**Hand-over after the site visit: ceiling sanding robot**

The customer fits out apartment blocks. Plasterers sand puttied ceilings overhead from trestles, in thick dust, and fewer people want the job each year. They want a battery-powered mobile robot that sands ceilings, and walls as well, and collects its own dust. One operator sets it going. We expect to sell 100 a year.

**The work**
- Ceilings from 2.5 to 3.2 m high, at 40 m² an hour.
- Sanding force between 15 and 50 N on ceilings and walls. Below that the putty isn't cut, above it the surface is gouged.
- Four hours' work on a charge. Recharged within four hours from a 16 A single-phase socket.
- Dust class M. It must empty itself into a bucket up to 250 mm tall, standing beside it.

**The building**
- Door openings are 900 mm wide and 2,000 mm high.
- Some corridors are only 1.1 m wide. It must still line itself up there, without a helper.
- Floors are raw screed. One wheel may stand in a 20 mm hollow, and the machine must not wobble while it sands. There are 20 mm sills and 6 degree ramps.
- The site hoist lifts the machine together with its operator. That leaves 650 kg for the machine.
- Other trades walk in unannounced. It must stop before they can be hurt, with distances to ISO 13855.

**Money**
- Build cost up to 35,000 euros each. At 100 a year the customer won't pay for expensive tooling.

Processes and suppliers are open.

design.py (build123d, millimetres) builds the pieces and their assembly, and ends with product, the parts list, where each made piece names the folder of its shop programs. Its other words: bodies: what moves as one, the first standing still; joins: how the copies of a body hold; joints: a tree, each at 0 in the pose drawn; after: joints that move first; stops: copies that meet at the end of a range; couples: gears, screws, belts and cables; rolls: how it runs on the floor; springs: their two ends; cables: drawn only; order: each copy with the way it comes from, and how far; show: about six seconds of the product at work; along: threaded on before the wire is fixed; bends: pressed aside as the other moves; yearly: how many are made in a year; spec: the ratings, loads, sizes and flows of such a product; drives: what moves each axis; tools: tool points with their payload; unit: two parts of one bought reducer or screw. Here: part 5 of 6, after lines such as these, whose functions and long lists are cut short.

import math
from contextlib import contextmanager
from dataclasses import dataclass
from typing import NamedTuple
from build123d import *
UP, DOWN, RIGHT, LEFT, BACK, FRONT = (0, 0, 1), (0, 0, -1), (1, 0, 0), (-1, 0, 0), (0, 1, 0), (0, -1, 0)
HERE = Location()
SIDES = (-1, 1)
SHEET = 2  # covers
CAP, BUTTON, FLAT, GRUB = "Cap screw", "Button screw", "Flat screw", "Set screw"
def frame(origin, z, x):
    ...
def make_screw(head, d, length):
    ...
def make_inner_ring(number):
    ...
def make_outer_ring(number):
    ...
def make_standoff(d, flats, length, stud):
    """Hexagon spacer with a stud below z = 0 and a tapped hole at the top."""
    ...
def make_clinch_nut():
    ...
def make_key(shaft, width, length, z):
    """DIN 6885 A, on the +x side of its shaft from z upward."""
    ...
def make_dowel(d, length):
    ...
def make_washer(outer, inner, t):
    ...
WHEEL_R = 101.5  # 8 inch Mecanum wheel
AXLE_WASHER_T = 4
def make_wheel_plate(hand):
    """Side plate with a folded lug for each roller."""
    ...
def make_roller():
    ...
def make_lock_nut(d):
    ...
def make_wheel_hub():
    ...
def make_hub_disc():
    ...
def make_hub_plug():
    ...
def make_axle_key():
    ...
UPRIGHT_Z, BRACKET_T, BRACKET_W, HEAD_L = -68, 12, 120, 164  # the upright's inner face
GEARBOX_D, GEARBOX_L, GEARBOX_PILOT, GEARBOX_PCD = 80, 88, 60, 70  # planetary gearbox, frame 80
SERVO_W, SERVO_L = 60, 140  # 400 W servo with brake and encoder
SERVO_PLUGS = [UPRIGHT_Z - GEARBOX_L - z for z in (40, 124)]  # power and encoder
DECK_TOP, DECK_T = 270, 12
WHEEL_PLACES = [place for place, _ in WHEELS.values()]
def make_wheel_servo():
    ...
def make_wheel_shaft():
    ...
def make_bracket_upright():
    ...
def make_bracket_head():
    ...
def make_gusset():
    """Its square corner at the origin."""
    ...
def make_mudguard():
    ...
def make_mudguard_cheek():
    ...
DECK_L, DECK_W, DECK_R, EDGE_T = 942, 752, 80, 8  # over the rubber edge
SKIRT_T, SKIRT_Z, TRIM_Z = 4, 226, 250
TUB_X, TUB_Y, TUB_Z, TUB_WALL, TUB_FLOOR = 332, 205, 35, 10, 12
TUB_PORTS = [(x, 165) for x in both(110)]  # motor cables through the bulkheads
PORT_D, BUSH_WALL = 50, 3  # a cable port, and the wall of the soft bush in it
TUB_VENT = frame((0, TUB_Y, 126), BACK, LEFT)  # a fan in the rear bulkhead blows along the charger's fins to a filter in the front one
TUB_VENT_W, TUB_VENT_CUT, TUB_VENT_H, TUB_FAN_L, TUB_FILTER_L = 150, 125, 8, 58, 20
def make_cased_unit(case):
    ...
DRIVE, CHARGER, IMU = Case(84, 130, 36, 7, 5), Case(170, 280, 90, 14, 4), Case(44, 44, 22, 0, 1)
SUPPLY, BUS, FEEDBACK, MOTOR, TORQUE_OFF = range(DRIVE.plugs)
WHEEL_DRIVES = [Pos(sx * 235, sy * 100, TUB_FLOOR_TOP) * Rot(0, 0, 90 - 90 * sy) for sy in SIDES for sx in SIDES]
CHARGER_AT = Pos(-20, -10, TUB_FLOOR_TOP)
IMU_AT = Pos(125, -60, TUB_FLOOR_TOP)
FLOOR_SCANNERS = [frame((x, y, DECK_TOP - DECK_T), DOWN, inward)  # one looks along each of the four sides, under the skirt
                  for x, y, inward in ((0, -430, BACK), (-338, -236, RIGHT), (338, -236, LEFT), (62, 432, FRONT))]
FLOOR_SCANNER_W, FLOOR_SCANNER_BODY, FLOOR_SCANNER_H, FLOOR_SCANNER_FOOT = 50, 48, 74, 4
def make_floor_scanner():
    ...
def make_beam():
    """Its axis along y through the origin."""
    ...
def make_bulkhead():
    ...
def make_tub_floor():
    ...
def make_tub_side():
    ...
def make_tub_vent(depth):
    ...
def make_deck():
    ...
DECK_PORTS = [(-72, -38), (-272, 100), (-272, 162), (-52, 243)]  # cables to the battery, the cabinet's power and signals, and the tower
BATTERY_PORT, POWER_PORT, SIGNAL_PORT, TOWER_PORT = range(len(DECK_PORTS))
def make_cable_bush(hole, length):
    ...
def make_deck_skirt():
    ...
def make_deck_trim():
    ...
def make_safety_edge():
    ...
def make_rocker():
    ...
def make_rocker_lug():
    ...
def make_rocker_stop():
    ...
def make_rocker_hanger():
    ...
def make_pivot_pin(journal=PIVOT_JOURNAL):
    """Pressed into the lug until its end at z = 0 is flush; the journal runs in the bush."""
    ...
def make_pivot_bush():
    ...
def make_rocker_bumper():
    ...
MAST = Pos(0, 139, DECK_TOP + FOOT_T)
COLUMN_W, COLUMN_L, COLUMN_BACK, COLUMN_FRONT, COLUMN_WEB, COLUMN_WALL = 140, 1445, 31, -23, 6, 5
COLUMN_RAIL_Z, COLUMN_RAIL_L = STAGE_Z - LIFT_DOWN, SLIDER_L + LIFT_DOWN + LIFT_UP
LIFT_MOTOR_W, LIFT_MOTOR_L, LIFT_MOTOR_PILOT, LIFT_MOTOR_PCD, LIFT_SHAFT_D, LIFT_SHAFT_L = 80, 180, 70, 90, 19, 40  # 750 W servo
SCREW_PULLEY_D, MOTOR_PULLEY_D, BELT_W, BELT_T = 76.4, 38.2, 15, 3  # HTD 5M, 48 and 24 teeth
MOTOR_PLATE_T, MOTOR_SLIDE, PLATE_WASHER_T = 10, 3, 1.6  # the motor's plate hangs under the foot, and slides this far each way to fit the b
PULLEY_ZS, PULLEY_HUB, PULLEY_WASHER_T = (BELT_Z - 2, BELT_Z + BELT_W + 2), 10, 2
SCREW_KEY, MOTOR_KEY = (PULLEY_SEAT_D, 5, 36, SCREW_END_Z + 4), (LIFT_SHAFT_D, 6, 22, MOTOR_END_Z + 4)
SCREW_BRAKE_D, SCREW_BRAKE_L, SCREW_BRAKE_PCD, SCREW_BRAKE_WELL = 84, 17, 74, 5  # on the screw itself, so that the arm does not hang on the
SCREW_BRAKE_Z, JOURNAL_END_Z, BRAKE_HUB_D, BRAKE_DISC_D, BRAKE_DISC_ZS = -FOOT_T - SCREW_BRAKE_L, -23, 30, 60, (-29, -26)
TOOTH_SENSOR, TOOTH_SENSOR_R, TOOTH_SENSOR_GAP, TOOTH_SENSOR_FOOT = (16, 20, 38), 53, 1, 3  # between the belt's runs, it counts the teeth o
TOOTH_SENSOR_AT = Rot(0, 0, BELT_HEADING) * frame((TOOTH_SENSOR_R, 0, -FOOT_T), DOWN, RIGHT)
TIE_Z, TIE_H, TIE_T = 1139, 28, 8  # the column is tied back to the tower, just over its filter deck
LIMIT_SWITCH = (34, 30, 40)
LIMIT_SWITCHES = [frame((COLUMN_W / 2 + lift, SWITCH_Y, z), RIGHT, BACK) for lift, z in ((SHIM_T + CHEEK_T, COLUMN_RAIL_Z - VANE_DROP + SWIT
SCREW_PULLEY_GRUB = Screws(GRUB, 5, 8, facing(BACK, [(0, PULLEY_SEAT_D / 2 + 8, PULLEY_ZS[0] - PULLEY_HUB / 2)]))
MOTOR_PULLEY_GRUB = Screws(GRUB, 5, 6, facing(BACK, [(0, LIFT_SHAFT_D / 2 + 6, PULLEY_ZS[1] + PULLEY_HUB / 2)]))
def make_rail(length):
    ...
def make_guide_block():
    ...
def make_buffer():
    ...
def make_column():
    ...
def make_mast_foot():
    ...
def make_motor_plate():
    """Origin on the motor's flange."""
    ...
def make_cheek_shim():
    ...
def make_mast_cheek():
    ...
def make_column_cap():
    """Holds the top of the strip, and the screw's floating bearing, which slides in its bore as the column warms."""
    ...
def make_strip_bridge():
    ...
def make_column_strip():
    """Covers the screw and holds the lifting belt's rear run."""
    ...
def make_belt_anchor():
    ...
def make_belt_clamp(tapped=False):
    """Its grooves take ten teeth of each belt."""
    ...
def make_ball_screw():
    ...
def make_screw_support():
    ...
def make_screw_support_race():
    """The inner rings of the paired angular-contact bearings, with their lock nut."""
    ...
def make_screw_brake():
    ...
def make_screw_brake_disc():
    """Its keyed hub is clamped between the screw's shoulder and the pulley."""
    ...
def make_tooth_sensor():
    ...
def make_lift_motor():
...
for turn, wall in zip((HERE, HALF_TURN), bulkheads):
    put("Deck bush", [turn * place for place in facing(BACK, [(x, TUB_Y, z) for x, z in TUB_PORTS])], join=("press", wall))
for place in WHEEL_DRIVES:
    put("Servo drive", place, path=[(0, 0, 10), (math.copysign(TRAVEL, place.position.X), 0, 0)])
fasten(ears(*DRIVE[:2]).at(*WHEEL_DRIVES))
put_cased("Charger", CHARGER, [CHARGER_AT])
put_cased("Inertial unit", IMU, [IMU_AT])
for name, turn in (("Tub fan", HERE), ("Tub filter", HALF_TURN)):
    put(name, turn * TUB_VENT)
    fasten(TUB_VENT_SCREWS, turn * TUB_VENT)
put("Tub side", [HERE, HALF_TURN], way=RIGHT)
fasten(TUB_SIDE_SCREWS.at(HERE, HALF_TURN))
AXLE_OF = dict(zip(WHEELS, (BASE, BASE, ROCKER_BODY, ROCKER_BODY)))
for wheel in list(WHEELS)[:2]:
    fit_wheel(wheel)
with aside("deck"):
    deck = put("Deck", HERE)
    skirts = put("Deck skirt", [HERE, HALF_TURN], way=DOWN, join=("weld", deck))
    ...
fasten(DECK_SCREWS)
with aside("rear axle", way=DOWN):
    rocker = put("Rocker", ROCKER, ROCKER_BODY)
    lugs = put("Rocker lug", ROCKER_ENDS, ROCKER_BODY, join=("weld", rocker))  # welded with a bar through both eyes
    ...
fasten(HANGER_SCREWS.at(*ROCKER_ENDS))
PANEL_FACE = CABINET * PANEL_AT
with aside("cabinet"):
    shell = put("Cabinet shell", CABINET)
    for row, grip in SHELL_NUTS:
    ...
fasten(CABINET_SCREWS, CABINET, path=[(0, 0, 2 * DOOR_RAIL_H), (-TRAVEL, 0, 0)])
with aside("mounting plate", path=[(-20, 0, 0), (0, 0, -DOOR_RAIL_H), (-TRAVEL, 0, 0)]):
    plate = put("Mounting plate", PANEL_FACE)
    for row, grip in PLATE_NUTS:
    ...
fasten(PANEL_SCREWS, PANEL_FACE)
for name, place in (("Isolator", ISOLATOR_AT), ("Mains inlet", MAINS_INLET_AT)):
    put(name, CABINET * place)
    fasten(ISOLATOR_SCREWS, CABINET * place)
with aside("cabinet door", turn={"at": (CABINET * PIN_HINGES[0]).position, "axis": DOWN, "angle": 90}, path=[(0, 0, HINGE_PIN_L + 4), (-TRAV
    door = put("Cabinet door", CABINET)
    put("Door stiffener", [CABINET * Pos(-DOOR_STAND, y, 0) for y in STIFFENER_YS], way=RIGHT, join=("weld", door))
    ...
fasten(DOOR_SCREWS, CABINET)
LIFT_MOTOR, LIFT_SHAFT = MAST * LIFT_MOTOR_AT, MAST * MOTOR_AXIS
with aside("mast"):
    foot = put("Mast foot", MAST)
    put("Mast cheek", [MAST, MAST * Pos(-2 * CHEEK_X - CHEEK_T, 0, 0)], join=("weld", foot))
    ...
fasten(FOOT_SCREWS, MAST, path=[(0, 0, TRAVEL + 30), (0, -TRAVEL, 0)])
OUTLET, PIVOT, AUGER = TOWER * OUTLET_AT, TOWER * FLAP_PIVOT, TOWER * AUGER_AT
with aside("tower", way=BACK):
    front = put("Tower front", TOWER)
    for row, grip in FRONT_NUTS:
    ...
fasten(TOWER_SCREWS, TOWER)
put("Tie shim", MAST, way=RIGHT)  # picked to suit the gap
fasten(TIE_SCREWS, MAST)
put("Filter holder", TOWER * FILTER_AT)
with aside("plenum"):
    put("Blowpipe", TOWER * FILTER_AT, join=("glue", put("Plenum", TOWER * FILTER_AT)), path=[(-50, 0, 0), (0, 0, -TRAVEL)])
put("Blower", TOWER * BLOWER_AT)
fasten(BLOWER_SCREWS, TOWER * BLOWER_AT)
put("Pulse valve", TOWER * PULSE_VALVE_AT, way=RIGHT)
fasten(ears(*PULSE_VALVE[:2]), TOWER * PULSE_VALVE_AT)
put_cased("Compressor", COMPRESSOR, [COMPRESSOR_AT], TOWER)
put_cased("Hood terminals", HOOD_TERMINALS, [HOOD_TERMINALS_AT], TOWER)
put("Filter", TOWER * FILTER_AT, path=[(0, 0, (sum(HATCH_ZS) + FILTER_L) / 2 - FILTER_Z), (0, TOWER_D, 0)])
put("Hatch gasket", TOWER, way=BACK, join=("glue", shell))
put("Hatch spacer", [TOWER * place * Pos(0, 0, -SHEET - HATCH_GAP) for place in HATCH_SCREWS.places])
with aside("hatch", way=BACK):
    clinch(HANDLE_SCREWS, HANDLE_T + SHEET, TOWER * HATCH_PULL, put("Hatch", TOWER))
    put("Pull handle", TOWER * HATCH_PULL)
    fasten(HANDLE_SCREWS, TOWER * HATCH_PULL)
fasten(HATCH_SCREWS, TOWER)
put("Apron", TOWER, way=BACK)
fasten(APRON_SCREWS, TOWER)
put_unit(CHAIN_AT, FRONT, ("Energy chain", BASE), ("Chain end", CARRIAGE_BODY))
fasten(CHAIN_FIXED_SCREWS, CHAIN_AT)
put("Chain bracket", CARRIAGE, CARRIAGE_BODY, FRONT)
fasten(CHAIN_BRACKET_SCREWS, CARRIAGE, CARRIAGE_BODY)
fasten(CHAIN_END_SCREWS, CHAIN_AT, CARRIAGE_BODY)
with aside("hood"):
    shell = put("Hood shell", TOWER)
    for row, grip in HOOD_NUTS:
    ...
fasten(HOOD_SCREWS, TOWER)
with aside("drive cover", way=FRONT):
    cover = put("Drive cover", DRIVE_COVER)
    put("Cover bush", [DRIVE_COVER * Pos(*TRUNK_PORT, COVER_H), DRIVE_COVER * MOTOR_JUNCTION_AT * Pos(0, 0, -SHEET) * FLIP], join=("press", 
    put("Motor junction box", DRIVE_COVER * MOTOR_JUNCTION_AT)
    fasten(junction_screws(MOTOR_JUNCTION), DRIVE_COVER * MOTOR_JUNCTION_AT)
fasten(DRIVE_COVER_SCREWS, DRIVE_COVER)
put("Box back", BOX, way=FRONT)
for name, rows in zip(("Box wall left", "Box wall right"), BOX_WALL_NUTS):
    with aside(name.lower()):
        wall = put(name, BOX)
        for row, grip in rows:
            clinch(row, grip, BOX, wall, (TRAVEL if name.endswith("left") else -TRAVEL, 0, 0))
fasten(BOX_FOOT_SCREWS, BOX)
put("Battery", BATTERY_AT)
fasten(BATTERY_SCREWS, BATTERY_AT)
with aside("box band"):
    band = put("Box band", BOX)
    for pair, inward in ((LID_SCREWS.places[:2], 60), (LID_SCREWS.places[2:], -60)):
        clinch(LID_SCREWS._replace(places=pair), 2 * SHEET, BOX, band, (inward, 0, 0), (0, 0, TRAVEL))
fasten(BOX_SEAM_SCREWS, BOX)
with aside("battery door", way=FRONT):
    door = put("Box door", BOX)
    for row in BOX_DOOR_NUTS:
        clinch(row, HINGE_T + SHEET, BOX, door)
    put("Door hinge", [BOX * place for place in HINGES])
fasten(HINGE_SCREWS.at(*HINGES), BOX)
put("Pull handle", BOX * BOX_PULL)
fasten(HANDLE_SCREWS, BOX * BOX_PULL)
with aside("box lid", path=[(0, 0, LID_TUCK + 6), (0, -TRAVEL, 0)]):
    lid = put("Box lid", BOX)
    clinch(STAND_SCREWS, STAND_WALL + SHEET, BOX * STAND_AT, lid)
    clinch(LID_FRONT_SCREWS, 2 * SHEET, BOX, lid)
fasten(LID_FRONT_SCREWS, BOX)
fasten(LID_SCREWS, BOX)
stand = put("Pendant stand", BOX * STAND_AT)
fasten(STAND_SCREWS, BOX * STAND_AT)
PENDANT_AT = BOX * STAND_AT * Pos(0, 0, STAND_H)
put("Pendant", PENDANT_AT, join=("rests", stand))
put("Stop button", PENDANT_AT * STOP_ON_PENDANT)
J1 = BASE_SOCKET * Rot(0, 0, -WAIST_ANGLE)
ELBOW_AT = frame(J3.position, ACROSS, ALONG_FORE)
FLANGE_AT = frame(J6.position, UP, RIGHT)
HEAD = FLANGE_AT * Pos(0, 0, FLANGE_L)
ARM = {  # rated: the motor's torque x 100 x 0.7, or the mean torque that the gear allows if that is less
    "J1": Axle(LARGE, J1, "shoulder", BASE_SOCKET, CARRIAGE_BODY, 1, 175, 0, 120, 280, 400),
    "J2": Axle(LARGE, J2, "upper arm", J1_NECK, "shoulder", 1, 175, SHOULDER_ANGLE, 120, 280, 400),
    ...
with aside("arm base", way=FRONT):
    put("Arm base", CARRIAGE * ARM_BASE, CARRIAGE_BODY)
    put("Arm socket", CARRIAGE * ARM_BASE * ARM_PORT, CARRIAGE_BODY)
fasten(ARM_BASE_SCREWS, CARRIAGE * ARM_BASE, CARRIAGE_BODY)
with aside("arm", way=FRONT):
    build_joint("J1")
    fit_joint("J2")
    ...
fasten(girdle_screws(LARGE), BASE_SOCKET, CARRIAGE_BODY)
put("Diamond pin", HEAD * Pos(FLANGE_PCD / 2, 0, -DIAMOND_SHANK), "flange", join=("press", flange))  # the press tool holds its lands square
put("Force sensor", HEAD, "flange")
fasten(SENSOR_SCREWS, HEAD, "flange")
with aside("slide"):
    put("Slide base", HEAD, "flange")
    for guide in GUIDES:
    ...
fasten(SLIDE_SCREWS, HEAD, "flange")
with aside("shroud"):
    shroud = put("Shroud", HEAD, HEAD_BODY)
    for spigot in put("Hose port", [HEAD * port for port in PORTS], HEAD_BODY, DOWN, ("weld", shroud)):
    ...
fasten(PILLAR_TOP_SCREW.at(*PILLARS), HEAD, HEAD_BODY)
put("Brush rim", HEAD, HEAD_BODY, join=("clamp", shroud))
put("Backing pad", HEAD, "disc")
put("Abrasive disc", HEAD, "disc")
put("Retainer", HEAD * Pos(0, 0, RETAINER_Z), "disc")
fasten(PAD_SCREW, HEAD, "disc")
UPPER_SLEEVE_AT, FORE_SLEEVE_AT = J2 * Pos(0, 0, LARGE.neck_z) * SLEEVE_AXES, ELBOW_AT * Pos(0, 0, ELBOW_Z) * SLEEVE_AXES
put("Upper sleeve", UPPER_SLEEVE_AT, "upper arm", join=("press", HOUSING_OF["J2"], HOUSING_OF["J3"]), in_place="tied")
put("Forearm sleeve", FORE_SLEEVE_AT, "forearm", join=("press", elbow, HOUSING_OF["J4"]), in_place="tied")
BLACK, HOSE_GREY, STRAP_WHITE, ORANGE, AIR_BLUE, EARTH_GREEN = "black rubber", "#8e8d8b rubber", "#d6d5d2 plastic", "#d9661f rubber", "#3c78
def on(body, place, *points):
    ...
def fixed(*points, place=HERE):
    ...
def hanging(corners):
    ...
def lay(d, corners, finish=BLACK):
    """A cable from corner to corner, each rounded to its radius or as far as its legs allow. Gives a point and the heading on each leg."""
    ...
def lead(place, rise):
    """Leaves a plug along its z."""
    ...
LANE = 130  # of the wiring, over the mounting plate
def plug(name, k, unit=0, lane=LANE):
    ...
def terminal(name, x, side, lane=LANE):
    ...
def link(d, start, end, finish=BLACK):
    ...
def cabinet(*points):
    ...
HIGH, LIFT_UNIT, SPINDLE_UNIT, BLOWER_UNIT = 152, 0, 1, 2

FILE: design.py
link(5, terminal("Terminal block", 22, 1, HIGH), plug("Arm controller", 3, lane=HIGH))  # the pendant's data
link(4, terminal("Terminal block", 31, -1), terminal("Safety relay", -19, -1))  # the pendant's stop button and enabling switch
link(4, terminal("Speed monitor", 12, 1), terminal("Safety relay", -7, 1))
link(4, terminal("Speed monitor", 0, 1), plug("Servo drive", FEEDBACK, LIFT_UNIT))
link(5, plug("Computer", 1, lane=HIGH), plug("Arm controller", 1, lane=HIGH))
link(5, plug("Computer", 2), plug("Router", 1))
link(4, terminal("Safety relay", -14, 1, HIGH), plug("Arm controller", 2, lane=HIGH))
for k in (2, 3):  # the contactor's coil and its mirror contact
    link(4, terminal("Safety relay", 0, -1), plug("Contactor", k))
for button in DOOR_CONTROLS:  # along the door to a loop at its hinges
    link(3, lead(CABINET * button * Pos(0, 0, -18) * FLIP, 26) + cabinet((40, 384, 725), (40, 384, 560)), terminal("Safety relay", 0, 1))
link(5, lead(CABINET * SCANNER_AT * FLIP, 40) + cabinet((44, 100, 1060)), plug("Computer", 4))
link(3, lead(CABINET * ANTENNA_AT * Pos(0, 0, -10) * FLIP, 30) + cabinet((44, 360, 1100)), plug("Router", 2))
link(3, lead(CABINET * CABINET_LAMP * Pos(0, 0, SHEET) * FLIP, 42), terminal("IO module", -26, 1))
for vent in CABINET_VENTS:
    link(3, lead(CABINET * vent * Pos(-30, -32, -30) * FLIP, 30), terminal("IO module", -16, 1))
PENDANT_LOOP = cabinet((72, -58, 420), (76, -42, 700), (140, -42, 900), (132, -11, 1010), (32, -11, 1010), (8, -30, 880), (8, -50, 640), (20, -36, 440))
lay(6, terminal("Terminal block", 30, 1, 96) + cabinet((72, 36, 420)) + PENDANT_LOOP[:1] + hanging(PENDANT_LOOP[1:])
    + fixed((-110, PENDANT_D / 2 + 30, 28), (-110, PENDANT_D / 2, 28), place=PENDANT_AT))

# ---------------------------------------------------------------- under the deck

TUB_LANE, SERVO_TIE_Z = 171, UPRIGHT_Z - GEARBOX_L - 14


def deck_port(k, dx, dy, *heights):
    x, y = DECK_PORTS[k]
    return fixed(*[(x + dx, y + dy, z) for z in heights])


def to_tub(dx, dy, port=SIGNAL_PORT):
    return deck_port(port, dx, dy, 400, TUB_LANE)


def tub_plug(case, place, k, lane=TUB_LANE):
    top = place * case.plug(k)
    return lead(top, lane - top.position.Z)


def bulkhead(sx, sy, dx, dz):
    x, z = TUB_PORTS[1]
    return fixed(*[(sx * (x + dx), sy * y, z + dz) for y in (TUB_Y - 36, TUB_Y + 30)])


BATTERY_PLUG = (BATTERY_AT * Pos(0, 0, 150)).position.Z
link(12, deck_port(BATTERY_PORT, -14, 2, BATTERY_PLUG, TUB_LANE) + deck_port(POWER_PORT, -10, -10, TUB_LANE, 420) + cabinet((26, 330, 300), (26, 325, 1040)), lead(CABINET * ISOLATOR_AT * Pos(-7, 0, -45) * FLIP, 45)[:1], ORANGE)
link(12, deck_port(BATTERY_PORT, 0, 6, BATTERY_PLUG, TUB_LANE - 14) + deck_port(POWER_PORT, -14, 4, TUB_LANE - 14, 410), terminal("Terminal block", 2, -1, 140))  # the battery's return
for k, spot, finish in ((2, (14, 2), ORANGE), (1, (12, 12), BLACK)):  # to the battery's fused charging port
    link(7, deck_port(BATTERY_PORT, *spot, BATTERY_PLUG, 190), tub_plug(CHARGER, CHARGER_AT, k, 190), finish)
link(4, tub_plug(CHARGER, CHARGER_AT, 3, 160), lead(TUB_VENT * Pos(-52, 52, -TUB_FAN_L) * FLIP, 30))
MAINS_LEAD = lead(CABINET * MAINS_INLET_AT * Pos(0, 0, -30) * FLIP, 60)
link(8, MAINS_LEAD, plug("Mains breaker", 0))
link(8, plug("Mains breaker", 1) + deck_port(POWER_PORT, -3, 16, 420, 182), tub_plug(CHARGER, CHARGER_AT, 0, 182))
LUG_END = frame((20, 0, SHEET + 2.6), RIGHT, UP)
for start in (lead(CABINET * MAINS_INLET_AT * Pos(-10, 0, -30) * FLIP, 30), lead(CABINET * DOOR_EARTH * LUG_END, 20) + cabinet((60, 290, 160)), lead(PANEL_FACE * PLATE_EARTH * LUG_END, 14) + fixed((-106, -290, 100), place=PANEL_FACE)):
    link(3.5, start + cabinet((160, 360, 200)), lead(CABINET * SHELL_EARTH * LUG_END, 16), EARTH_GREEN)
for k, (drive, spot) in enumerate(zip(WHEEL_DRIVES, ((3, -16), (13, -10), (10, 12), (16, 1)))):  # each from its own fuse
    link(8, terminal("Terminal block", -4 - 4 * k, -1) + to_tub(*spot, POWER_PORT), tub_plug(DRIVE, drive, SUPPLY), ORANGE)
for k, source, spot in ((BUS, plug("Computer", 6), (-4, -16)), (TORQUE_OFF, terminal("Safety relay", -14, -1), (-13, -10))):
    chain = [tub_plug(DRIVE, WHEEL_DRIVES[wheel], k) for wheel in (2, 0, 1, 3)]
    for start, end in zip([source + to_tub(*spot), *chain], chain):
        link(5, start, end)
link(4, tub_plug(DRIVE, WHEEL_DRIVES[3], BUS), tub_plug(IMU, IMU_AT, 0))
for k, (drive, spot) in enumerate(zip(WHEEL_DRIVES, ((-17, -2), (-7, -6), (-16, 6), (-8, 2)))):  # each wheel's encoder, looped through its drive
    link(4, terminal("Speed monitor", 7 * k - 18, -1) + to_tub(*spot), tub_plug(DRIVE, drive, FEEDBACK))
RELEASE_LEAD = lead(CABINET * KEY_SWITCH_AT * Pos(0, -4, -18) * FLIP, 26) + cabinet((40, 378, 665), (40, 378, 540)) + to_tub(-10, 13)
WHEEL_BRAKES = [tub_plug(DRIVE, WHEEL_DRIVES[wheel], MOTOR) for wheel in (2, 0, 1, 3)]
for start, end in zip([RELEASE_LEAD, *WHEEL_BRAKES], WHEEL_BRAKES):  # from the key switch, to free the wheels
    link(4, start, end)
link(4, terminal("Safety relay", 10, -1) + deck_port(SIGNAL_PORT, -2, 11, 400, 186) + fixed((-110, MAST.position.Y, 186)), lead(MAST * frame((-SCREW_BRAKE_D / 2, 0, SCREW_BRAKE_Z + 2.5), LEFT, UP), 24))
link(4, terminal("Speed monitor", 10, -1) + deck_port(SIGNAL_PORT, 4, 16, 400, 190) + fixed((-110, 112, 190)), lead(MAST * TOOTH_SENSOR_AT * Pos(0, 0, TOOTH_SENSOR[2]), 42))

for drive, wheel, axle in zip(WHEEL_DRIVES, WHEEL_PLACES, AXLE_OF.values()):
    sx, sy = (math.copysign(1, v) for v in tuple(wheel.position)[:2])
    for k, d, dx, z in ((MOTOR, 8, 8, SERVO_PLUGS[0]), (FEEDBACK, 5, -8, SERVO_PLUGS[1])):
        rise = [(SERVO_W / 2 + 12, 0, z), (TUB_LANE - WHEEL_R, 0, z)]
        if axle == BASE:  # in front the leads bow over to the motor's side, and are tied to it
            inward = math.copysign(SERVO_W / 2 + d / 2, way_of(wheel, BACK)[1])
            rise += [(TUB_LANE - WHEEL_R, inward, z + 14), (12 + dx, inward, z + 20), (12 + dx, inward, SERVO_TIE_Z + 4), (12 + dx, 2 * inward, SERVO_TIE_Z + 10)]
        link(d, tub_plug(DRIVE, drive, k) + bulkhead(sx, sy, dx, 6), on(axle, wheel, *rise))
    if axle == BASE:
        near, far = math.copysign(SERVO_W / 2 + 10, inward), -math.copysign(SERVO_W / 2 + 1.5, inward)
        for z, side in ((SERVO_TIE_Z, near), (SERVO_TIE_Z - 75, 0.9 * near)):
            lay(3, on(axle, wheel, (0, far, z), (far, far, z), (far, side, z), (-far, side, z), (-far, far, z), (0, far, z)), STRAP_WHITE)
SCANNER_WAYS = [bulkhead(-1, -1, -6, 15), bulkhead(-1, -1, 6, 15) + fixed((-262, -236, 180)), bulkhead(1, -1, 6, 15) + fixed((262, -236, 180)), fixed((-80, 128, 180), (90, 128, 180)) + bulkhead(1, 1, -6, 15) + fixed((80, 236, 236))]
for scanner, way, spot in zip(FLOOR_SCANNERS, SCANNER_WAYS, ((5, -16), (13, -10), (2, -6), (16, -1))):
    link(5, terminal("Safety relay", 7, -1) + to_tub(*spot) + way, lead(scanner * frame((FLOOR_SCANNER_W / 2, 0, 22), RIGHT, UP), 24))
lay(4, terminal("Safety relay", -7, -1) + to_tub(4, 6) + bulkhead(-1, 1, 2, 16) + fixed((-120, 236, 238), (-120, 435, 238), (-120, 440, 200), (-120, DECK_L / 2 - EDGE_T / 2, 200), (-120, DECK_L / 2 - EDGE_T / 2, SKIRT_Z)))  # safety edge
lay(5, terminal("IO module", 8, -1) + to_tub(12, 10) + bulkhead(-1, 1, -10, 14) + deck_port(TOWER_PORT, 0, -8, 180, DECK_TOP + AUGER_Z) + fixed((-45, 0, -42), place=AUGER))  # auger

# ---------------------------------------------------------------- through the drive cover to the lift and the tower


def across(dy, dz, x):
    """From the cabinet's wiring lane through the cross port, as far as x."""
    _, y, z = (DRIVE_COVER * Pos(0, CROSS_PORT[0] + dy, CROSS_PORT[1] + dz)).position
    return fixed((PANEL_FACE.position.X - LANE, y, z), (x, y, z))


def tower(*points):
    return fixed(*points, place=TOWER)


for k, d, dy in ((MOTOR, 8, -5), (FEEDBACK, 5, 5)):
    lay(d, plug("Servo drive", k, LIFT_UNIT) + across(dy, -13, 215) + fixed((90, dy, 107), (LIFT_MOTOR_W / 2 + 12, dy, 107), place=LIFT_MOTOR))
SWITCH_ENDS = [[(MAST * switch * Pos(10, way * LIMIT_SWITCH[1] / 2, 16)).position for way in SIDES] for switch in LIMIT_SWITCHES]
lay(4, terminal("IO module", 0, -1) + across(3, -2, 86) + fixed((86, 130, 520), (86, 140, 610), SWITCH_ENDS[0][0] - (0, 0, 30), SWITCH_ENDS[0][0]))
lay(4, fixed(SWITCH_ENDS[0][1], SWITCH_ENDS[1][0]))
MOTOR_BOX, TOWER_BOX = DRIVE_COVER * MOTOR_JUNCTION_AT, TOWER * TOWER_JUNCTION_AT
for source, d, dy, dx in ((plug("Servo drive", MOTOR, BLOWER_UNIT), 8, -14, -6), (terminal("IO module", -8, -1), 6, -13, 6)):
    lay(d, source + across(dy, dx - 2, 100) + fixed((dx, 0, -70), (dx, 0, MOTOR_JUNCTION[2] - JUNCTION_T), place=MOTOR_BOX))
for d, e in ((8, -5), (6, 5)):  # the blower's cable, and the IO module's multicore
    link(d, fixed((MOTOR_JUNCTION[0] / 2, -e, 40), (112 + e, -e, 40), place=MOTOR_BOX), fixed((e, -TOWER_JUNCTION[1] / 2, 15), (e, -130, 15), place=TOWER_BOX))
FLAP_GLAND, LEVEL_GLAND = (TOWER_BOX * gland * Pos(0, 0, BOX_GLAND_L) for gland in BOX_GLANDS)
link(4, lead(LEVEL_GLAND, 26), lead(TOWER * LEVEL_AT * Pos(0, 0, 22), 18))
link(4, lead(FLAP_GLAND, 36), fixed((16, 0, -60), (44, 0, -60), place=PIVOT))
BLOWER_LEAD = tower((FILTER_AT.position.X + 55, FILTER_AT.position.Y, FILTER_Z + 190), (262, FILTER_AT.position.Y, FILTER_Z + 190))


def to_hood(spot, clip, port):
    """From the tower's junction box up the trunk and in at the hood's port; spot, clip and port are its place in each of them."""
    (x, _, z), run = HOOD_PORT, (HOOD_PORT[0] + clip[0], -clip[1])
    return fixed(*[(spot, TOWER_JUNCTION[1] / 2 + rise, 8) for rise in (0, 40)], place=TOWER_BOX) + tower((*run, 660), (*run, 1080), (x + port, -38, z), (x + port, 28, z))


def hood_plug(k, rise=30):
    return lead(TOWER * HOOD_TERMINALS_AT * HOOD_TERMINALS.plug(k), rise)


link(8, to_hood(-8, (-6, 8), -3.5) + tower((280, 44, FILTER_Z + 190)), BLOWER_LEAD)
link(6, to_hood(6, (1, 5), 4.5), hood_plug(5, 24))
SHORT_LAMP_LEAD, LONG_LAMP_LEAD = (lead(TOWER * place * FLIP, 50) for place, _ in HOOD_LAMPS.values())
for k, end in enumerate((LONG_LAMP_LEAD, lead(TOWER * HOOD_VENT * Pos(30, 32, -30) * FLIP, 24), SHORT_LAMP_LEAD,
                         lead(TOWER * PULSE_VALVE_AT * PULSE_VALVE.plug(0), 70), lead(TOWER * COMPRESSOR_AT * COMPRESSOR.plug(0), 30))):  # each from its own outlet
    start = hood_plug(k)
    link(3, start + [(BASE, start[-1][1] + (-16, 0, 60))], end)
lay(12, tower((358, 195, FILTER_Z + 45), (358, 240, FILTER_Z + 45), (278, 240, FILTER_Z + 45), (278, 155, FILTER_Z + 45)), AIR_BLUE)  # from the receiver to the pulse valve

# ---------------------------------------------------------------- up the tower, through the energy chain and along the arm

lay(TRUNK_D - 2, tower(*[(CLIPS[0].position.X, -TRUNK_D / 2 - 1, z) for z in (CLIPS[0].position.Z - 12, CLIPS[-1].position.Z + 60)]))  # the trunk's spiral wrap


def trunk(spot, port, clip, lane, top):
    """From the cross port to the chain's moving end; spot, port, clip and lane are its place in each of them."""
    x, y, _ = (DRIVE_COVER * Pos(TRUNK_PORT[0] + port[0], TRUNK_PORT[1] + port[1], 0)).position
    z, run = DECK_TOP + CROSS_PORT[1] + spot[1], (CLIPS[0].position.X + clip[0], -clip[1])
    return (across(*spot, 150) + fixed((x, y, z), (x, y, DECK_TOP + COVER_H + 12)) + tower((*run, CLIPS[0].position.Z - 25), (*run, 1100), (run[0] + top[0], run[1] - 26, 1235), (run[0] + top[0], run[1], top[1]))
            + fixed((lane, CHAIN_BEND, top[1] + DECK_TOP - CHAIN_AT.position.Z), place=CHAIN_AT) + hanging(on(MAST_FRAME, CHAIN_AT, (lane, CHAIN_BEND, -CHAIN_BEND), (lane, -CHAIN_BEND, -CHAIN_BEND)))
            + on(CARRIAGE_BODY, CHAIN_AT, (lane, -CHAIN_BEND, CHAIN_DROP + 50)))


def upper(*points):
    return on("upper arm", UPPER_SLEEVE_AT, *points)


def fore(*points):
    return on("forearm", FORE_SLEEVE_AT, *points)


ARM_SOCKET = CARRIAGE * ARM_BASE * ARM_PORT
lay(12, plug("Arm controller", 7, lane=162) + fixed((150, 100, 150), place=PANEL_FACE) + trunk((-8, 10), (-7, 0), (-6.5, 19), -14, (34, 1384))
    + hanging(on(CARRIAGE_BODY, CARRIAGE, (100, -92, CHAIN_TOP + 50), (104, -50, -150)) + on(CARRIAGE_BODY, ARM_SOCKET, (0, 0, 75))) + on(CARRIAGE_BODY, ARM_SOCKET, (0, 0, 28)))
WRIST_LOOP = on("forearm", HERE, (-85, -322, 2068), (-30, -165, 2020), (36, 0, 2008), (0, 120, 2110), (-25, 110, 2215))
for k, d, spot, port, clip, lane, top, e in ((MOTOR, 10, (6, 11), (6, -4), (6, 20), 0, (8, 1372), 0), (FEEDBACK, 8, (15, 1), (4, 7), (7.5, 9), 13, (-4, 1360), 1)):  # the spindle's motor and its feedback
    along_arm = (on(CARRIAGE_BODY, CARRIAGE, (CHAIN_X - 24 + 13 * e, -112 - 6 * e, CHAIN_TOP + 50), (136, -130 - 12 * e, -125)) + on("shoulder", J1, (-104 + 12 * e, 90, 170 + 14 * e), (-112 + 12 * e, -50, 140 + 14 * e), (-20, -118 + 8 * e, 120 + 14 * e))
                 + upper((62 - 11 * e, -40, -150), (100 - 11 * e, 135 + 6 * e, -125), (180, 172, 12 * e), (400, 172, 12 * e), (515, 200 - 36 * e, 50), (600, 90, 112 + 11 * e), (705 + 6 * e, -32, 100 + 9 * e))
                 + fore((-98, -8 - 10 * e, -125), (110, -80 - 10 * e, -110), (130, -104 - 10 * e, 60))
                 + [(body, point + (4 - 9 * e, 0, 0)) for body, point in WRIST_LOOP] + on("wrist 2", HEAD, (118, 20 - 12 * e, 0)) + on(HEAD_BODY, HEAD, (110, 10 - 20 * e, SHROUD_Z - 40)))
    lay(d, plug("Servo drive", k, SPINDLE_UNIT) + trunk(spot, port, clip, lane, top) + hanging(along_arm) + on(HEAD_BODY, HEAD, (SPINDLE_D / 2, 10 - 20 * e, SHROUD_Z - 40)))
lay(32, hanging(WRIST_LOOP), HOSE_GREY)  # the sheath of the wrist's loop
for ranger in RANGERS:
    lay(4, hanging(on("flange", HEAD * ranger, (SENSOR_D / 2, 0, 12), (130, 0, 12)) + on(HEAD_BODY, HEAD * ranger, (RANGER_R + 18, 0, 70), (RANGER_R + 18, 0, SHROUD_Z - RANGER[2]))))

# ---------------------------------------------------------------- inside the arm


def to_neck(name, e):
    """From a joint's board down beside its motor and out through the window."""
    j, at, housing, *_ = ARM[name]
    lane, top, low = j.lane, j.board_z + 12, max(j.neck_z, j.shoulder_z + LEDGE_T + 3)
    return on(housing, at * Rot(0, 0, NECK_PLUG), (PLUG_R - 1, e, top), (lane, e, top), (lane, e, low), (j.neck_x, e, low))


def to_hub(name, e):
    """From a joint's board over and down the cable tube."""
    j, at, housing, _, output, *_ = ARM[name]
    top, side = j.board_z + 10 + PLUG_R / 2, at * Rot(0, 0, HUB_PLUG)
    return on(housing, side, (PLUG_R, e, j.board_z + 9), (PLUG_R, e, top), (0, e, top)) + on(output, side, (0, e, -SPIGOT))


for large, small, e, finish in ((3.4, 2.4, 3.1, ORANGE), (3.4, 2.4, -3.1, BLACK), (2.5, 2.5, 0, BLACK)):  # supply, return and bus, from board to board; their single contacts pass the tubes one by one
    link(large, on(CARRIAGE_BODY, ARM_SOCKET, (e, 0, -14), (e, 0, 3 - LARGE.barrel / 2)), to_hub("J1", e), finish)
    link(large, to_neck("J1", e), to_hub("J2", e)[:-1], finish)
    link(large, to_neck("J2", e), to_neck("J3", -e), finish)
    link(small, to_hub("J3", e) + on("forearm", ELBOW_AT, (0, e, ELBOW_Z)), to_neck("J4", -e), finish)
    link(small, to_hub("J4", e)[:-1], to_neck("J5", e), finish)
    link(small, to_hub("J5", e)[:-1], to_neck("J6", e), finish)
lay(3.2, to_hub("J6", 1.9) + on("flange", FLANGE_AT, (0, 0, FLANGE_L - 4)))  # force and range sensors
lay(2, to_hub("J6", -1.9) + on("flange", FLANGE_AT, (0, 0, 21), (0, SMALL.neck / 2 + 11, 21), (0, SMALL.neck / 2 + 11, FLANGE_L - 9), (0, SMALL.neck / 2 + 2, FLANGE_L - 9)))  # light ring
for j, at, housing, *_ in ARM.values():
    lane, z, d = j.lane, j.floor_z - 2.2, 1.8 if j is SMALL else 3
    for phase in PHASES:
        lay(d, on(housing, at * phase, (j.stator / 2 - 4, 0, z), (lane, 0, z), (lane, 0, j.board_z + 12), (PHASE_R, 0, j.board_z + 12), (PHASE_R, 0, j.board_z + BOARD_T)), ORANGE)
    lay(2, on(housing, at * Rot(0, 0, BRAKE_PLUG), (PLUG_R + 3, 0, j.board_z - BOARD_STAND), (PLUG_R + 3, 0, j.board_z)))  # brake

# ---------------------------------------------------------------- dust hoses, strapped side by side

# They hang free from the tower to the upper arm's first strap, with slack for the whole lift, and from the forearm's strap to the head, with slack for the wrist.
# each station: the body that it follows, axes, the pair's middle, and the way from there to the first hose
HOSE_RUN = [(MAST_FRAME, HERE, (322, -380, 1155), (0.1, 0.5, 0.9)), (MAST_FRAME, HERE, (150, -400, 1343), (0.6, 0.7, 0.4)), ("shoulder", HERE, (26, -345, 1620), (0.9, 0.45, 0)),
            ("shoulder", HERE, (-26, -256, 1778), (0.6, 0, 0.8)), ("upper arm", UPPER_SLEEVE_AT, (105, 10, -166), (1, 0, 0)), ("upper arm", UPPER_SLEEVE_AT, (210, 146, -80), (0.7, 0.2, -0.7)),
            ("upper arm", UPPER_SLEEVE_AT, (480, 124, 104), (0.3, 0.6, -0.7)), ("upper arm", UPPER_SLEEVE_AT, (625, -10, 135), (0.8, 0.6, 0)), ("forearm", FORE_SLEEVE_AT, (-108, 48, -110), (0, -1, -0.3)),
            ("forearm", FORE_SLEEVE_AT, (80, -10, -165), (0, -1, 0)), ("forearm", FORE_SLEEVE_AT, (330, -130, -135), (0, -1, 0)),
            ("wrist 1", HERE, (-225, -225, 2140), (-1, -0.2, 0)), ("wrist 1", HERE, (-250, 20, 2140), (-0.9, 0.3, -0.2))]
HOSES, HOSE_MIDDLES = [], [(place * Pos(middle)).position for _, place, middle, _ in HOSE_RUN]
HOSE_ENDS = [(TOWER * INLETS[0]).position, *HOSE_MIDDLES, (HEAD * PORTS[0]).position]
for side, inlet, port in zip(SIDES[::-1], INLETS, PORTS):
    run = []
    for (body, place, _, way), before, middle, after in zip(HOSE_RUN, HOSE_ENDS, HOSE_MIDDLES, HOSE_ENDS[2:]):
        heading = (middle - before).normalized() + (after - middle).normalized()
        run.append((body, middle + heading.cross(Vector(way_of(place, way))).cross(heading).normalized() * side * (HOSE_D / 2 + 1)))
    HOSES.append(lay(HOSE_D, hanging(lead(TOWER * inlet * Pos(0, 0, SPIGOT_L), 50) + run + on(HEAD_BODY, HEAD * port, (0, 0, -PORT_L - 125), (0, 0, -PORT_L))), HOSE_GREY))
for leg in (1, 2, 3, 5, 7, 8, 9, 11):  # cable ties
    (first, heading), (second, _) = (hose[leg] for hose in HOSES)
    gap = second - first - heading * (second - first).dot(heading)
    x, y = gap.length / 2 + HOSE_D / 2 + 2, HOSE_D / 2 + 2
    tie = on(HOSE_RUN[leg - 1][0], frame(first + gap / 2, heading, gap), (0, y, 0), (x, y, 0), (x, -y, 0), (-x, -y, 0), (-x, y, 0), (0, y, 0))
    lay(4, hanging(tie), STRAP_WHITE)
# webbing straps round the sleeve, the hoses and the spindle's cables: where along the link, and the corners of the loop
ARM_STRAPS = [(upper, 215, [(-68, 0), (-68, 50), (-20, 90), (90, 90), (190, 22), (186, -60), (140, -132), (-20, -90), (-68, -50)]),
              (upper, 345, [(-66, 0), (-66, 34), (-26, 72), (110, 72), (181, 26), (181, -14), (90, -72), (-26, -72), (-66, -34)]),
              (fore, 130, [(80, 0), (80, 46), (36, 71), (-25, 71), (-112, 24), (-112, -115), (-70, -183), (2, -183), (80, -50)])]
for link_points, x, loop in ARM_STRAPS:
    lay(5, hanging(link_points(*[(x, y, z) for y, z in loop + loop[:1]])), HOSE_GREY)


def copies(name, piece):
    return [place * piece for place in PLACES[name]]


if __name__ == "__main__":
    assembly = Compound(children=[
        *copies("Clinch nut", make_clinch_nut()),  # Clinch nut
        *copies("Wheel plate right", make_wheel_plate(1)),  # Wheel plate right
        *copies("Wheel plate left", make_wheel_plate(-1)),  # Wheel plate left
        *copies("Roller", make_roller()),  # Roller
        *copies("Lock nut", make_lock_nut(6)),  # Lock nut
        *copies("Small lock nut", make_lock_nut(4)),  # Small lock nut
        *copies("Wheel hub", make_wheel_hub()),  # Wheel hub
        *copies("Hub disc", make_hub_disc()),  # Hub disc
        *copies("Hub plug", make_hub_plug()),  # Hub plug
        *copies("Axle key", make_axle_key()),  # Axle key
        *copies("Axle washer", make_washer(28, 8.4, AXLE_WASHER_T)),  # Axle washer
        *copies("Wheel servo", make_wheel_servo()),  # Wheel servo
        *copies("Wheel shaft", make_wheel_shaft()),  # Wheel shaft
        *copies("Bracket upright", make_bracket_upright()),  # Bracket upright
        *copies("Bracket head", make_bracket_head()),  # Bracket head
        *copies("Gusset", make_gusset()),  # Gusset
        *copies("Mudguard", make_mudguard()),  # Mudguard
        *copies("Mudguard cheek", make_mudguard_cheek()),  # Mudguard cheek
        *copies("Servo drive", make_cased_unit(DRIVE)),  # Servo drive
        *copies("Charger", make_cased_unit(CHARGER)),  # Charger
        *copies("Inertial unit", make_cased_unit(IMU)),  # Inertial unit
        *copies("Floor scanner", make_floor_scanner()),  # Floor scanner
        *copies("Beam", make_beam()),  # Beam
        *copies("Rocker", make_rocker()),  # Rocker
        *copies("Rocker lug", make_rocker_lug()),  # Rocker lug
        *copies("Rocker stop", make_rocker_stop()),  # Rocker stop
        *copies("Rocker hanger", make_rocker_hanger()),  # Rocker hanger
        *copies("Pivot pin", make_pivot_pin()),  # Pivot pin
        *copies("Pivot bush", make_pivot_bush()),  # Pivot bush
        *copies("Rocker bumper", make_rocker_bumper()),  # Rocker bumper
        *copies("Bulkhead", make_bulkhead()),  # Bulkhead
        *copies("Tub floor", make_tub_floor()),  # Tub floor
        *copies("Tub side", make_tub_side()),  # Tub side
        *copies("Tub fan", make_tub_vent(TUB_FAN_L)),  # Tub fan
        *copies("Tub filter", make_tub_vent(TUB_FILTER_L)),  # Tub filter
        *copies("Deck", make_deck()),  # Deck
        *copies("Deck bush", make_cable_bush(PORT_D, DECK_T)),  # Deck bush
        *copies("Wall bush", make_cable_bush(PORT_D, 5)),  # Wall bush
        *copies("Cover bush", make_cable_bush(TRUNK_PORT_D, 5)),  # Cover bush
        *copies("Hood bush", make_cable_bush(HOOD_PORT_D, 5)),  # Hood bush
        *copies("Deck skirt", make_deck_skirt()),  # Deck skirt
        *copies("Deck trim", make_deck_trim()),  # Deck trim
        *copies("Safety edge", make_safety_edge()),  # Safety edge
        *copies("Column rail", make_rail(COLUMN_RAIL_L)),  # Column rail
        *copies("Frame rail", make_rail(FRAME_RAIL_L)),  # Frame rail
        *copies("Guide block", make_guide_block()),  # Guide block
        *copies("Buffer", make_buffer()),  # Buffer
        *copies("Column", make_column()),  # Column
        *copies("Mast foot", make_mast_foot()),  # Mast foot
        *copies("Motor plate", make_motor_plate()),  # Motor plate
        *copies("Plate washer", make_washer(16, 8.4, PLATE_WASHER_T)),  # Plate washer
        *copies("Mast cheek", make_mast_cheek()),  # Mast cheek
        *copies("Cheek shim", make_cheek_shim()),  # Cheek shim
        *copies("Column cap", make_column_cap()),  # Column cap
        *copies("Strip bridge", make_strip_bridge()),  # Strip bridge
        *copies("Column strip", make_column_strip()),  # Column strip
        *copies("Belt anchor", make_belt_anchor()),  # Belt anchor
        *copies("Belt clamp", make_belt_clamp()),  # Belt clamp
        *copies("Saddle clamp", make_belt_clamp(tapped=True)),  # Saddle clamp
        *copies("Ball screw", make_ball_screw()),  # Ball screw
        *copies("Screw support", make_screw_support()),  # Screw support
        *copies("Screw support race", make_screw_support_race()),  # Screw support race
        *copies("Screw brake", make_screw_brake()),  # Screw brake
        *copies("Screw brake disc", make_screw_brake_disc()),  # Screw brake disc
        *copies("Tooth sensor", make_tooth_sensor()),  # Tooth sensor
        *copies("Lift motor", make_lift_motor()),  # Lift motor
        *copies("Lift motor shaft", make_lift_motor_shaft()),  # Lift motor shaft
        *copies("Screw pulley", make_toothed_pulley(SCREW_PULLEY_D, SCREW_KEY, SCREW_PULLEY_GRUB)),  # Screw pulley
        *copies("Motor pulley", make_toothed_pulley(MOTOR_PULLEY_D, MOTOR_KEY, MOTOR_PULLEY_GRUB, flanged=True)),  # Motor pulley
        *copies("Screw key", make_key(*SCREW_KEY)),  # Screw key

        *copies("Motor key", make_key(*MOTOR_KEY)),  # Motor key
        *copies("Pulley washer", make_washer(25, 5.3, PULLEY_WASHER_T)),  # Pulley washer
        *copies("Drive belt", make_drive_belt()),  # Drive belt
        *copies("Limit switch", make_limit_switch()),  # Limit switch
        *copies("Slider", make_slider()),  # Slider
        *copies("Limit vane", make_limit_vane()),  # Limit vane
        *copies("Nut block", make_nut_block()),  # Nut block
        *copies("Ball nut", make_ball_nut()),  # Ball nut
        *copies("Post", make_post()),  # Post
        *copies("Jack lug", make_jack_lug()),  # Jack lug
        *copies("Crown", make_crown()),  # Crown
        *copies("Crown standoff", make_standoff(3, 5.5, CROWN_STAND, 6)),  # Crown standoff
        *copies("Strap", make_strap()),  # Strap
        *copies("Strap tongue", make_strap_tongue()),  # Strap tongue
        *copies("Strap standoff", make_standoff(5, 8, STRAP_STAND, 8)),  # Strap standoff
        *copies("Idler axle", make_idler_axle()),  # Idler axle
        *copies("Idler", make_idler()),  # Idler
        *copies("Idler spacer", make_idler_spacer()),  # Idler spacer
        *copies("Idler bearing inner", make_inner_ring(IDLER_BEARING)),  # Idler bearing inner
        *copies("Idler bearing outer", make_outer_ring(IDLER_BEARING)),  # Idler bearing outer
        *copies("Screw bearing inner", make_inner_ring(6203)),  # Screw bearing inner
        *copies("Screw bearing outer", make_outer_ring(6203)),  # Screw bearing outer
        *copies("Lifting belt", make_lifting_belt()),  # Lifting belt
        *copies("Carriage", make_carriage()),  # Carriage
        *copies("Belt saddle", make_belt_saddle()),  # Belt saddle
        *copies("Chain bracket", make_chain_bracket()),  # Chain bracket
        *copies("Energy chain", make_energy_chain()),  # Energy chain
        *copies("Chain end", make_chain_end()),  # Chain end
        *copies("Box wall left", make_box_wall(0)),  # Box wall left
        *copies("Box wall right", make_box_wall(1)),  # Box wall right
        *copies("Box band", make_box_band()),  # Box band
        *copies("Box back", make_box_back()),  # Box back
        *copies("Box door", make_box_door()),  # Box door
        *copies("Box lid", make_box_lid()),  # Box lid
        *copies("Door hinge", make_door_hinge()),  # Door hinge
        *copies("Pull handle", make_pull_handle()),  # Pull handle
        *copies("Battery", make_battery()),  # Battery
        *copies("Pendant stand", make_pendant_stand()),  # Pendant stand
        *copies("Pendant", make_pendant()),  # Pendant
        *copies("Stop button", make_stop_button()),  # Stop button
        *copies("Drive cover", make_drive_cover()),  # Drive cover
        *copies("Motor junction box", make_junction_box(MOTOR_JUNCTION)),  # Motor junction box
        *copies("Tower junction box", make_junction_box(TOWER_JUNCTION, TOWER_JUNCTION_SCREWS, BOX_GLANDS)),  # Tower junction box
        *copies("Cabinet shell", make_cabinet_shell()),  # Cabinet shell
        *copies("Cabinet floor", make_cabinet_floor()),  # Cabinet floor
        *copies("Cabinet roof", make_cabinet_roof()),  # Cabinet roof
        *copies("Cabinet header", make_cabinet_header()),  # Cabinet header
        *copies("Cabinet door", make_cabinet_door()),  # Cabinet door
        *copies("Door rail", make_door_rail()),  # Door rail
        *copies("Door stiffener", make_door_stiffener()),  # Door stiffener
        *copies("Door gasket", make_door_gasket()),  # Door gasket
        *copies("Hinge pin", make_hinge_pin()),  # Hinge pin
        *copies("Hinge socket", make_hinge_socket()),  # Hinge socket
        *copies("Start button", make_start_button()),  # Start button
        *copies("Key switch", make_key_switch()),  # Key switch
        *copies("Panel nut", make_panel_nut(BUTTON_D)),  # Panel nut
        *copies("Gland nut", make_panel_nut(GLAND_D)),  # Gland nut
        *copies("Antenna nut", make_panel_nut(ANTENNA_D)),  # Antenna nut
        *copies("Gland", make_gland()),  # Gland
        *copies("Antenna", make_antenna()),  # Antenna
        *copies("Filter fan", make_filter_fan()),  # Filter fan
        *copies("Cable hook", make_cable_hook()),  # Cable hook
        *copies("Visor", make_visor()),  # Visor
        *copies("Isolator", make_isolator()),  # Isolator
        *copies("Mains inlet", make_mains_inlet()),  # Mains inlet
        *copies("Long lamp", make_lamp(CABINET_LAMP_L)),  # Long lamp
        *copies("Short lamp", make_lamp(SHORT_LAMP_L)),  # Short lamp
        *copies("Scanner", make_scanner()),  # Scanner
        *copies("Scanner post", make_scanner_post()),  # Scanner post
        *copies("Scanner hood", make_scanner_hood()),  # Scanner hood
        *copies("Mounting plate", make_mounting_plate()),  # Mounting plate
        *copies("Plate standoff", make_washer(STANDOFF_D, 5, SHEET + PANEL_STAND)),  # Plate standoff
        *copies("Earth stud", make_earth_stud()),  # Earth stud
        *copies("Earth lug", make_earth_lug()),  # Earth lug
        *copies("Mains breaker", make_cased_unit(MAINS_BREAKER)),  # Mains breaker
        *copies("Arm controller", make_cased_unit(CONTROLLER)),  # Arm controller
        *copies("Computer", make_cased_unit(COMPUTER)),  # Computer
        *copies("Converter", make_cased_unit(CONVERTER)),  # Converter
        *copies("Router", make_cased_unit(ROUTER)),  # Router
        *copies("Contactor", make_cased_unit(CONTACTOR)),  # Contactor
        *copies("Top hat rail", make_top_hat_rail()),  # Top hat rail
        *copies("Safety relay", make_rail_unit("Safety relay")),  # Safety relay
        *copies("Speed monitor", make_rail_unit("Speed monitor")),  # Speed monitor
        *copies("IO module", make_rail_unit("IO module")),  # IO module
        *copies("Breaker bank", make_rail_unit("Breaker bank")),  # Breaker bank
        *copies("Terminal block", make_rail_unit("Terminal block")),  # Terminal block
        *copies("Tower front", make_tower_front()),  # Tower front
        *copies("Tie bar", make_tie_plate(TIE_Y + TOWER_WALL, TIE_Y + TOWER_WALL + TIE_T)),  # Tie bar
        *copies("Tie shim", make_tie_plate(COLUMN_BACK, TIE_Y)),  # Tie shim
        *copies("Tower foot", make_tower_foot()),  # Tower foot
        *copies("Hopper drive end", make_hopper_drive_end()),  # Hopper drive end
        *copies("Hopper outlet end", make_hopper_outlet_end()),  # Hopper outlet end
        *copies("Hopper", make_hopper()),  # Hopper
        *copies("Bin floor", make_bin_floor()),  # Bin floor
        *copies("Bin ramp", make_bin_ramp()),  # Bin ramp
        *copies("Bin shell", make_bin_shell()),  # Bin shell
        *copies("Filter deck", make_filter_deck()),  # Filter deck
        *copies("Hatch", make_hatch()),  # Hatch
        *copies("Hatch spacer", make_washer(HATCH_SPACER_D, 4.3, HATCH_GAP)),  # Hatch spacer
        *copies("Hatch gasket", make_hatch_gasket()),  # Hatch gasket
        *copies("Hood shell", make_hood_shell()),  # Hood shell
        *copies("Hood top", make_hood_top()),  # Hood top
        *copies("Hood tab", make_hood_tab()),  # Hood tab
        *copies("Apron", make_apron()),  # Apron
        *copies("Outlet", make_outlet()),  # Outlet
        *copies("Outlet ear", make_outlet_ear()),  # Outlet ear
        *copies("Hopper rib", make_hopper_rib()),  # Hopper rib
        *copies("Flap", make_flap()),  # Flap
        *copies("Flap gasket", make_flap_gasket()),  # Flap gasket
        *copies("Flap arm", make_flap_arm()),  # Flap arm
        *copies("Flap motor", make_flap_motor()),  # Flap motor
        *copies("Flap shaft", make_flap_shaft()),  # Flap shaft
        *copies("Auger motor", make_auger_motor()),  # Auger motor
        *copies("Auger shaft", make_auger_shaft()),  # Auger shaft
        *copies("Auger", make_auger()),  # Auger
        *copies("Level switch", make_level_switch()),  # Level switch
        *copies("Filter", make_filter()),  # Filter
        *copies("Filter holder", make_filter_holder()),  # Filter holder
        *copies("Plenum", make_plenum()),  # Plenum
        *copies("Blowpipe", make_blowpipe()),  # Blowpipe
        *copies("Blower", make_blower()),  # Blower
        *copies("Compressor", make_cased_unit(COMPRESSOR)),  # Compressor
        *copies("Hood terminals", make_cased_unit(HOOD_TERMINALS)),  # Hood terminals
        *copies("Pulse valve", make_pulse_valve()),  # Pulse valve
        *copies("Inlet spigot", make_inlet_spigot()),  # Inlet spigot
        *copies("Inlet flange", make_inlet_flange()),  # Inlet flange
        *copies("Hose cuff", make_hose_cuff()),  # Hose cuff
        *copies("Trunk clip", make_trunk_clip()),  # Trunk clip
        *copies("Service strip", make_service_strip()),  # Service strip
        *copies("Housing 32", make_housing(LARGE)),  # Housing 32
        *copies("Housing 25", make_housing(MEDIUM)),  # Housing 25
        *copies("Housing 17", make_housing(SMALL)),  # Housing 17
        *copies("Output hub 32", make_output_hub(LARGE)),  # Output hub 32
        *copies("Output hub 25", make_output_hub(MEDIUM)),  # Output hub 25
        *copies("Output hub 17", make_output_hub(SMALL)),  # Output hub 17
        *copies("Cable tube 32", make_cable_tube(LARGE)),  # Cable tube 32
        *copies("Cable tube 25", make_cable_tube(MEDIUM)),  # Cable tube 25
        *copies("Cable tube 17", make_cable_tube(SMALL)),  # Cable tube 17
        *copies("Dust seal 32", make_dust_seal(LARGE)),  # Dust seal 32
        *copies("Dust seal 25", make_dust_seal(MEDIUM)),  # Dust seal 25
        *copies("Dust seal 17", make_dust_seal(SMALL)),  # Dust seal 17
        *copies("Gear ring 32", make_gear_ring(LARGE)),  # Gear ring 32
        *copies("Gear ring 25", make_gear_ring(MEDIUM)),  # Gear ring 25
        *copies("Gear ring 17", make_gear_ring(SMALL)),  # Gear ring 17
        *copies("Gear output 32", make_gear_output(LARGE)),  # Gear output 32
        *copies("Gear output 25", make_gear_output(MEDIUM)),  # Gear output 25
        *copies("Gear output 17", make_gear_output(SMALL)),  # Gear output 17
        *copies("Wave generator 32", make_wave_generator(LARGE)),  # Wave generator 32
        *copies("Wave generator 25", make_wave_generator(MEDIUM)),  # Wave generator 25
        *copies("Wave generator 17", make_wave_generator(SMALL)),  # Wave generator 17
        *copies("Bearing shield 32", make_bearing_shield(LARGE)),  # Bearing shield 32
        *copies("Bearing shield 25", make_bearing_shield(MEDIUM)),  # Bearing shield 25
        *copies("Bearing shield 17", make_bearing_shield(SMALL)),  # Bearing shield 17
        *copies("Bearing retainer large", make_bearing_retainer(LARGE)),  # Bearing retainer large
        *copies("Bearing retainer small", make_bearing_retainer(SMALL)),  # Bearing retainer small
        *copies("Rotor spacer large", make_rotor_spacer(LARGE)),  # Rotor spacer large
        *copies("Rotor spacer small", make_rotor_spacer(SMALL)),  # Rotor spacer small
        *copies("Motor cup 32", make_motor_cup(LARGE)),  # Motor cup 32
        *copies("Motor cup 25", make_motor_cup(MEDIUM)),  # Motor cup 25
        *copies("Motor cup 17", make_motor_cup(SMALL)),  # Motor cup 17
        *copies("Stator 32", make_stator(LARGE)),  # Stator 32
        *copies("Stator 25", make_stator(MEDIUM)),  # Stator 25
        *copies("Stator 17", make_stator(SMALL)),  # Stator 17
        *copies("Rotor 32", make_rotor(LARGE)),  # Rotor 32
        *copies("Rotor 25", make_rotor(MEDIUM)),  # Rotor 25
        *copies("Rotor 17", make_rotor(SMALL)),  # Rotor 17
        *copies("Rotor shaft 32", make_rotor_shaft(LARGE)),  # Rotor shaft 32
        *copies("Rotor shaft 25", make_rotor_shaft(MEDIUM)),  # Rotor shaft 25
        *copies("Rotor shaft 17", make_rotor_shaft(SMALL)),  # Rotor shaft 17
        *copies("Rotor bearing inner large", make_inner_ring(LARGE.bearing)),  # Rotor bearing inner large
        *copies("Rotor bearing inner small", make_inner_ring(SMALL.bearing)),  # Rotor bearing inner small
        *copies("Rotor bearing outer large", make_outer_ring(LARGE.bearing)),  # Rotor bearing outer large
        *copies("Rotor bearing outer small", make_outer_ring(SMALL.bearing)),  # Rotor bearing outer small
        *copies("Wave washer large", make_wave_washer(LARGE)),  # Wave washer large
        *copies("Wave washer small", make_wave_washer(SMALL)),  # Wave washer small
        *copies("Brake large", make_brake(LARGE)),  # Brake large
        *copies("Brake medium", make_brake(MEDIUM)),  # Brake medium
        *copies("Brake small", make_brake(SMALL)),  # Brake small
        *copies("Brake disc large", make_brake_disc(LARGE)),  # Brake disc large
        *copies("Brake disc medium", make_brake_disc(MEDIUM)),  # Brake disc medium
        *copies("Brake disc small", make_brake_disc(SMALL)),  # Brake disc small
        *copies("Encoder hub large", make_encoder_hub(LARGE)),  # Encoder hub large
        *copies("Tube bearing inner large", make_inner_ring(LARGE.tube_bearing)),  # Tube bearing inner large
        *copies("Tube bearing outer large", make_outer_ring(LARGE.tube_bearing)),  # Tube bearing outer large
        *copies("Encoder hub small", make_encoder_hub(SMALL)),  # Encoder hub small
        *copies("Tube bearing inner small", make_inner_ring(SMALL.tube_bearing)),  # Tube bearing inner small
        *copies("Tube bearing outer small", make_outer_ring(SMALL.tube_bearing)),  # Tube bearing outer small
        *copies("Motor encoder ring large", make_motor_encoder_ring(LARGE)),  # Motor encoder ring large
        *copies("Motor encoder ring small", make_motor_encoder_ring(SMALL)),  # Motor encoder ring small
        *copies("Output encoder ring large", make_output_encoder_ring(LARGE)),  # Output encoder ring large
        *copies("Output encoder ring small", make_output_encoder_ring(SMALL)),  # Output encoder ring small
        *copies("Board standoff", make_standoff(3, 5, BOARD_STAND, 5)),  # Board standoff
        *copies("Joint board", make_joint_board()),  # Joint board
        *copies("Joint cap 32", make_joint_cap(LARGE)),  # Joint cap 32
        *copies("Joint cap 25", make_joint_cap(MEDIUM)),  # Joint cap 25
        *copies("Joint cap 17", make_joint_cap(SMALL)),  # Joint cap 17
        *copies("Arm base", make_arm_base()),  # Arm base
        *copies("Arm socket", make_arm_socket()),  # Arm socket
        *copies("Reducer", make_reducer()),  # Reducer
        *copies("Upper tube", make_link_tube(MEDIUM, *UPPER_TUBE, UPPER_TUBE_L)),  # Upper tube
        *copies("Forearm tube", make_link_tube(SMALL, *FORE_TUBE, FORE_TUBE_L)),  # Forearm tube
        *copies("Elbow", make_elbow()),  # Elbow
        *copies("Elbow cap", make_elbow_cap()),  # Elbow cap
        *copies("Tool flange", make_tool_flange()),  # Tool flange
        *copies("Light ring", make_light_ring()),  # Light ring
        *copies("Upper sleeve", make_sleeve(UPPER_SLEEVE, ((0, LARGE.barrel), (UPPER_ARM, MEDIUM.barrel)))),  # Upper sleeve
        *copies("Forearm sleeve", make_sleeve(FORE_SLEEVE, ((0, MEDIUM.neck), (FOREARM, SMALL.barrel)), FORE_DROOP)),  # Forearm sleeve
        *copies("Force sensor", make_force_sensor()),  # Force sensor
        *copies("Flange dowel", make_dowel(FLANGE_DOWEL, DOWEL_L)),  # Flange dowel
        *copies("Diamond pin", make_diamond_pin()),  # Diamond pin
        *copies("Slide base", make_slide_base()),  # Slide base
        *copies("Guide pin", make_guide_pin()),  # Guide pin
        *copies("Stop sleeve", make_stop_sleeve()),  # Stop sleeve
        *copies("Float spring", make_float_spring()),  # Float spring
        *copies("Guide bush", make_guide_bush()),  # Guide bush
        *copies("Spring seat", make_washer(20, 10.5, SEAT_T)),  # Spring seat
        *copies("Stop washer", make_washer(20, 5.3, STOP_T)),  # Stop washer
        *copies("Float plate", make_float_plate()),  # Float plate
        *copies("Pillar", make_pillar()),  # Pillar
        *copies("Shroud", make_shroud()),  # Shroud
        *copies("Hose port", make_hose_port()),  # Hose port
        *copies("Brush rim", make_brush_rim()),  # Brush rim
        *copies("Spindle motor", make_spindle_motor()),  # Spindle motor
        *copies("Spindle shaft", make_spindle_shaft()),  # Spindle shaft
        *copies("Backing pad", make_backing_pad()),  # Backing pad
        *copies("Abrasive disc", make_abrasive_disc()),  # Abrasive disc
        *copies("Retainer", make_washer(54, 6.6, RETAINER_T)),  # Retainer
        *copies("Ranger bracket", make_ranger_bracket()),  # Ranger bracket
        *copies("Range sensor", make_range_sensor()),  # Range sensor
        *copies("Button screw M3x8", make_screw(BUTTON, 3, 8)),  # Button screw M3x8
        *copies("Button screw M4x6", make_screw(BUTTON, 4, 6)),  # Button screw M4x6
        *copies("Button screw M4x8", make_screw(BUTTON, 4, 8)),  # Button screw M4x8
        *copies("Button screw M4x10", make_screw(BUTTON, 4, 10)),  # Button screw M4x10
        *copies("Button screw M4x16", make_screw(BUTTON, 4, 16)),  # Button screw M4x16
        *copies("Button screw M5x8", make_screw(BUTTON, 5, 8)),  # Button screw M5x8
        *copies("Button screw M5x12", make_screw(BUTTON, 5, 12)),  # Button screw M5x12
        *copies("Button screw M6x16", make_screw(BUTTON, 6, 16)),  # Button screw M6x16
        *copies("Button screw M8x16", make_screw(BUTTON, 8, 16)),  # Button screw M8x16
        *copies("Cap screw M3x12", make_screw(CAP, 3, 12)),  # Cap screw M3x12
        *copies("Cap screw M3x16", make_screw(CAP, 3, 16)),  # Cap screw M3x16
        *copies("Cap screw M3x20", make_screw(CAP, 3, 20)),  # Cap screw M3x20
        *copies("Cap screw M3x25", make_screw(CAP, 3, 25)),  # Cap screw M3x25
        *copies("Cap screw M3x40", make_screw(CAP, 3, 40)),  # Cap screw M3x40
        *copies("Cap screw M4x6", make_screw(CAP, 4, 6)),  # Cap screw M4x6
        *copies("Cap screw M4x8", make_screw(CAP, 4, 8)),  # Cap screw M4x8
        *copies("Cap screw M4x10", make_screw(CAP, 4, 10)),  # Cap screw M4x10
        *copies("Cap screw M4x12", make_screw(CAP, 4, 12)),  # Cap screw M4x12
        *copies("Cap screw M4x16", make_screw(CAP, 4, 16)),  # Cap screw M4x16
        *copies("Cap screw M4x20", make_screw(CAP, 4, 20)),  # Cap screw M4x20
        *copies("Cap screw M4x50", make_screw(CAP, 4, 50)),  # Cap screw M4x50
        *copies("Cap screw M5x12", make_screw(CAP, 5, 12)),  # Cap screw M5x12
        *copies("Cap screw M5x16", make_screw(CAP, 5, 16)),  # Cap screw M5x16
        *copies("Cap screw M5x18", make_screw(CAP, 5, 18)),  # Cap screw M5x18
        *copies("Cap screw M5x20", make_screw(CAP, 5, 20)),  # Cap screw M5x20
        *copies("Cap screw M5x25", make_screw(CAP, 5, 25)),  # Cap screw M5x25
        *copies("Cap screw M5x30", make_screw(CAP, 5, 30)),  # Cap screw M5x30
        *copies("Cap screw M5x60", make_screw(CAP, 5, 60)),  # Cap screw M5x60
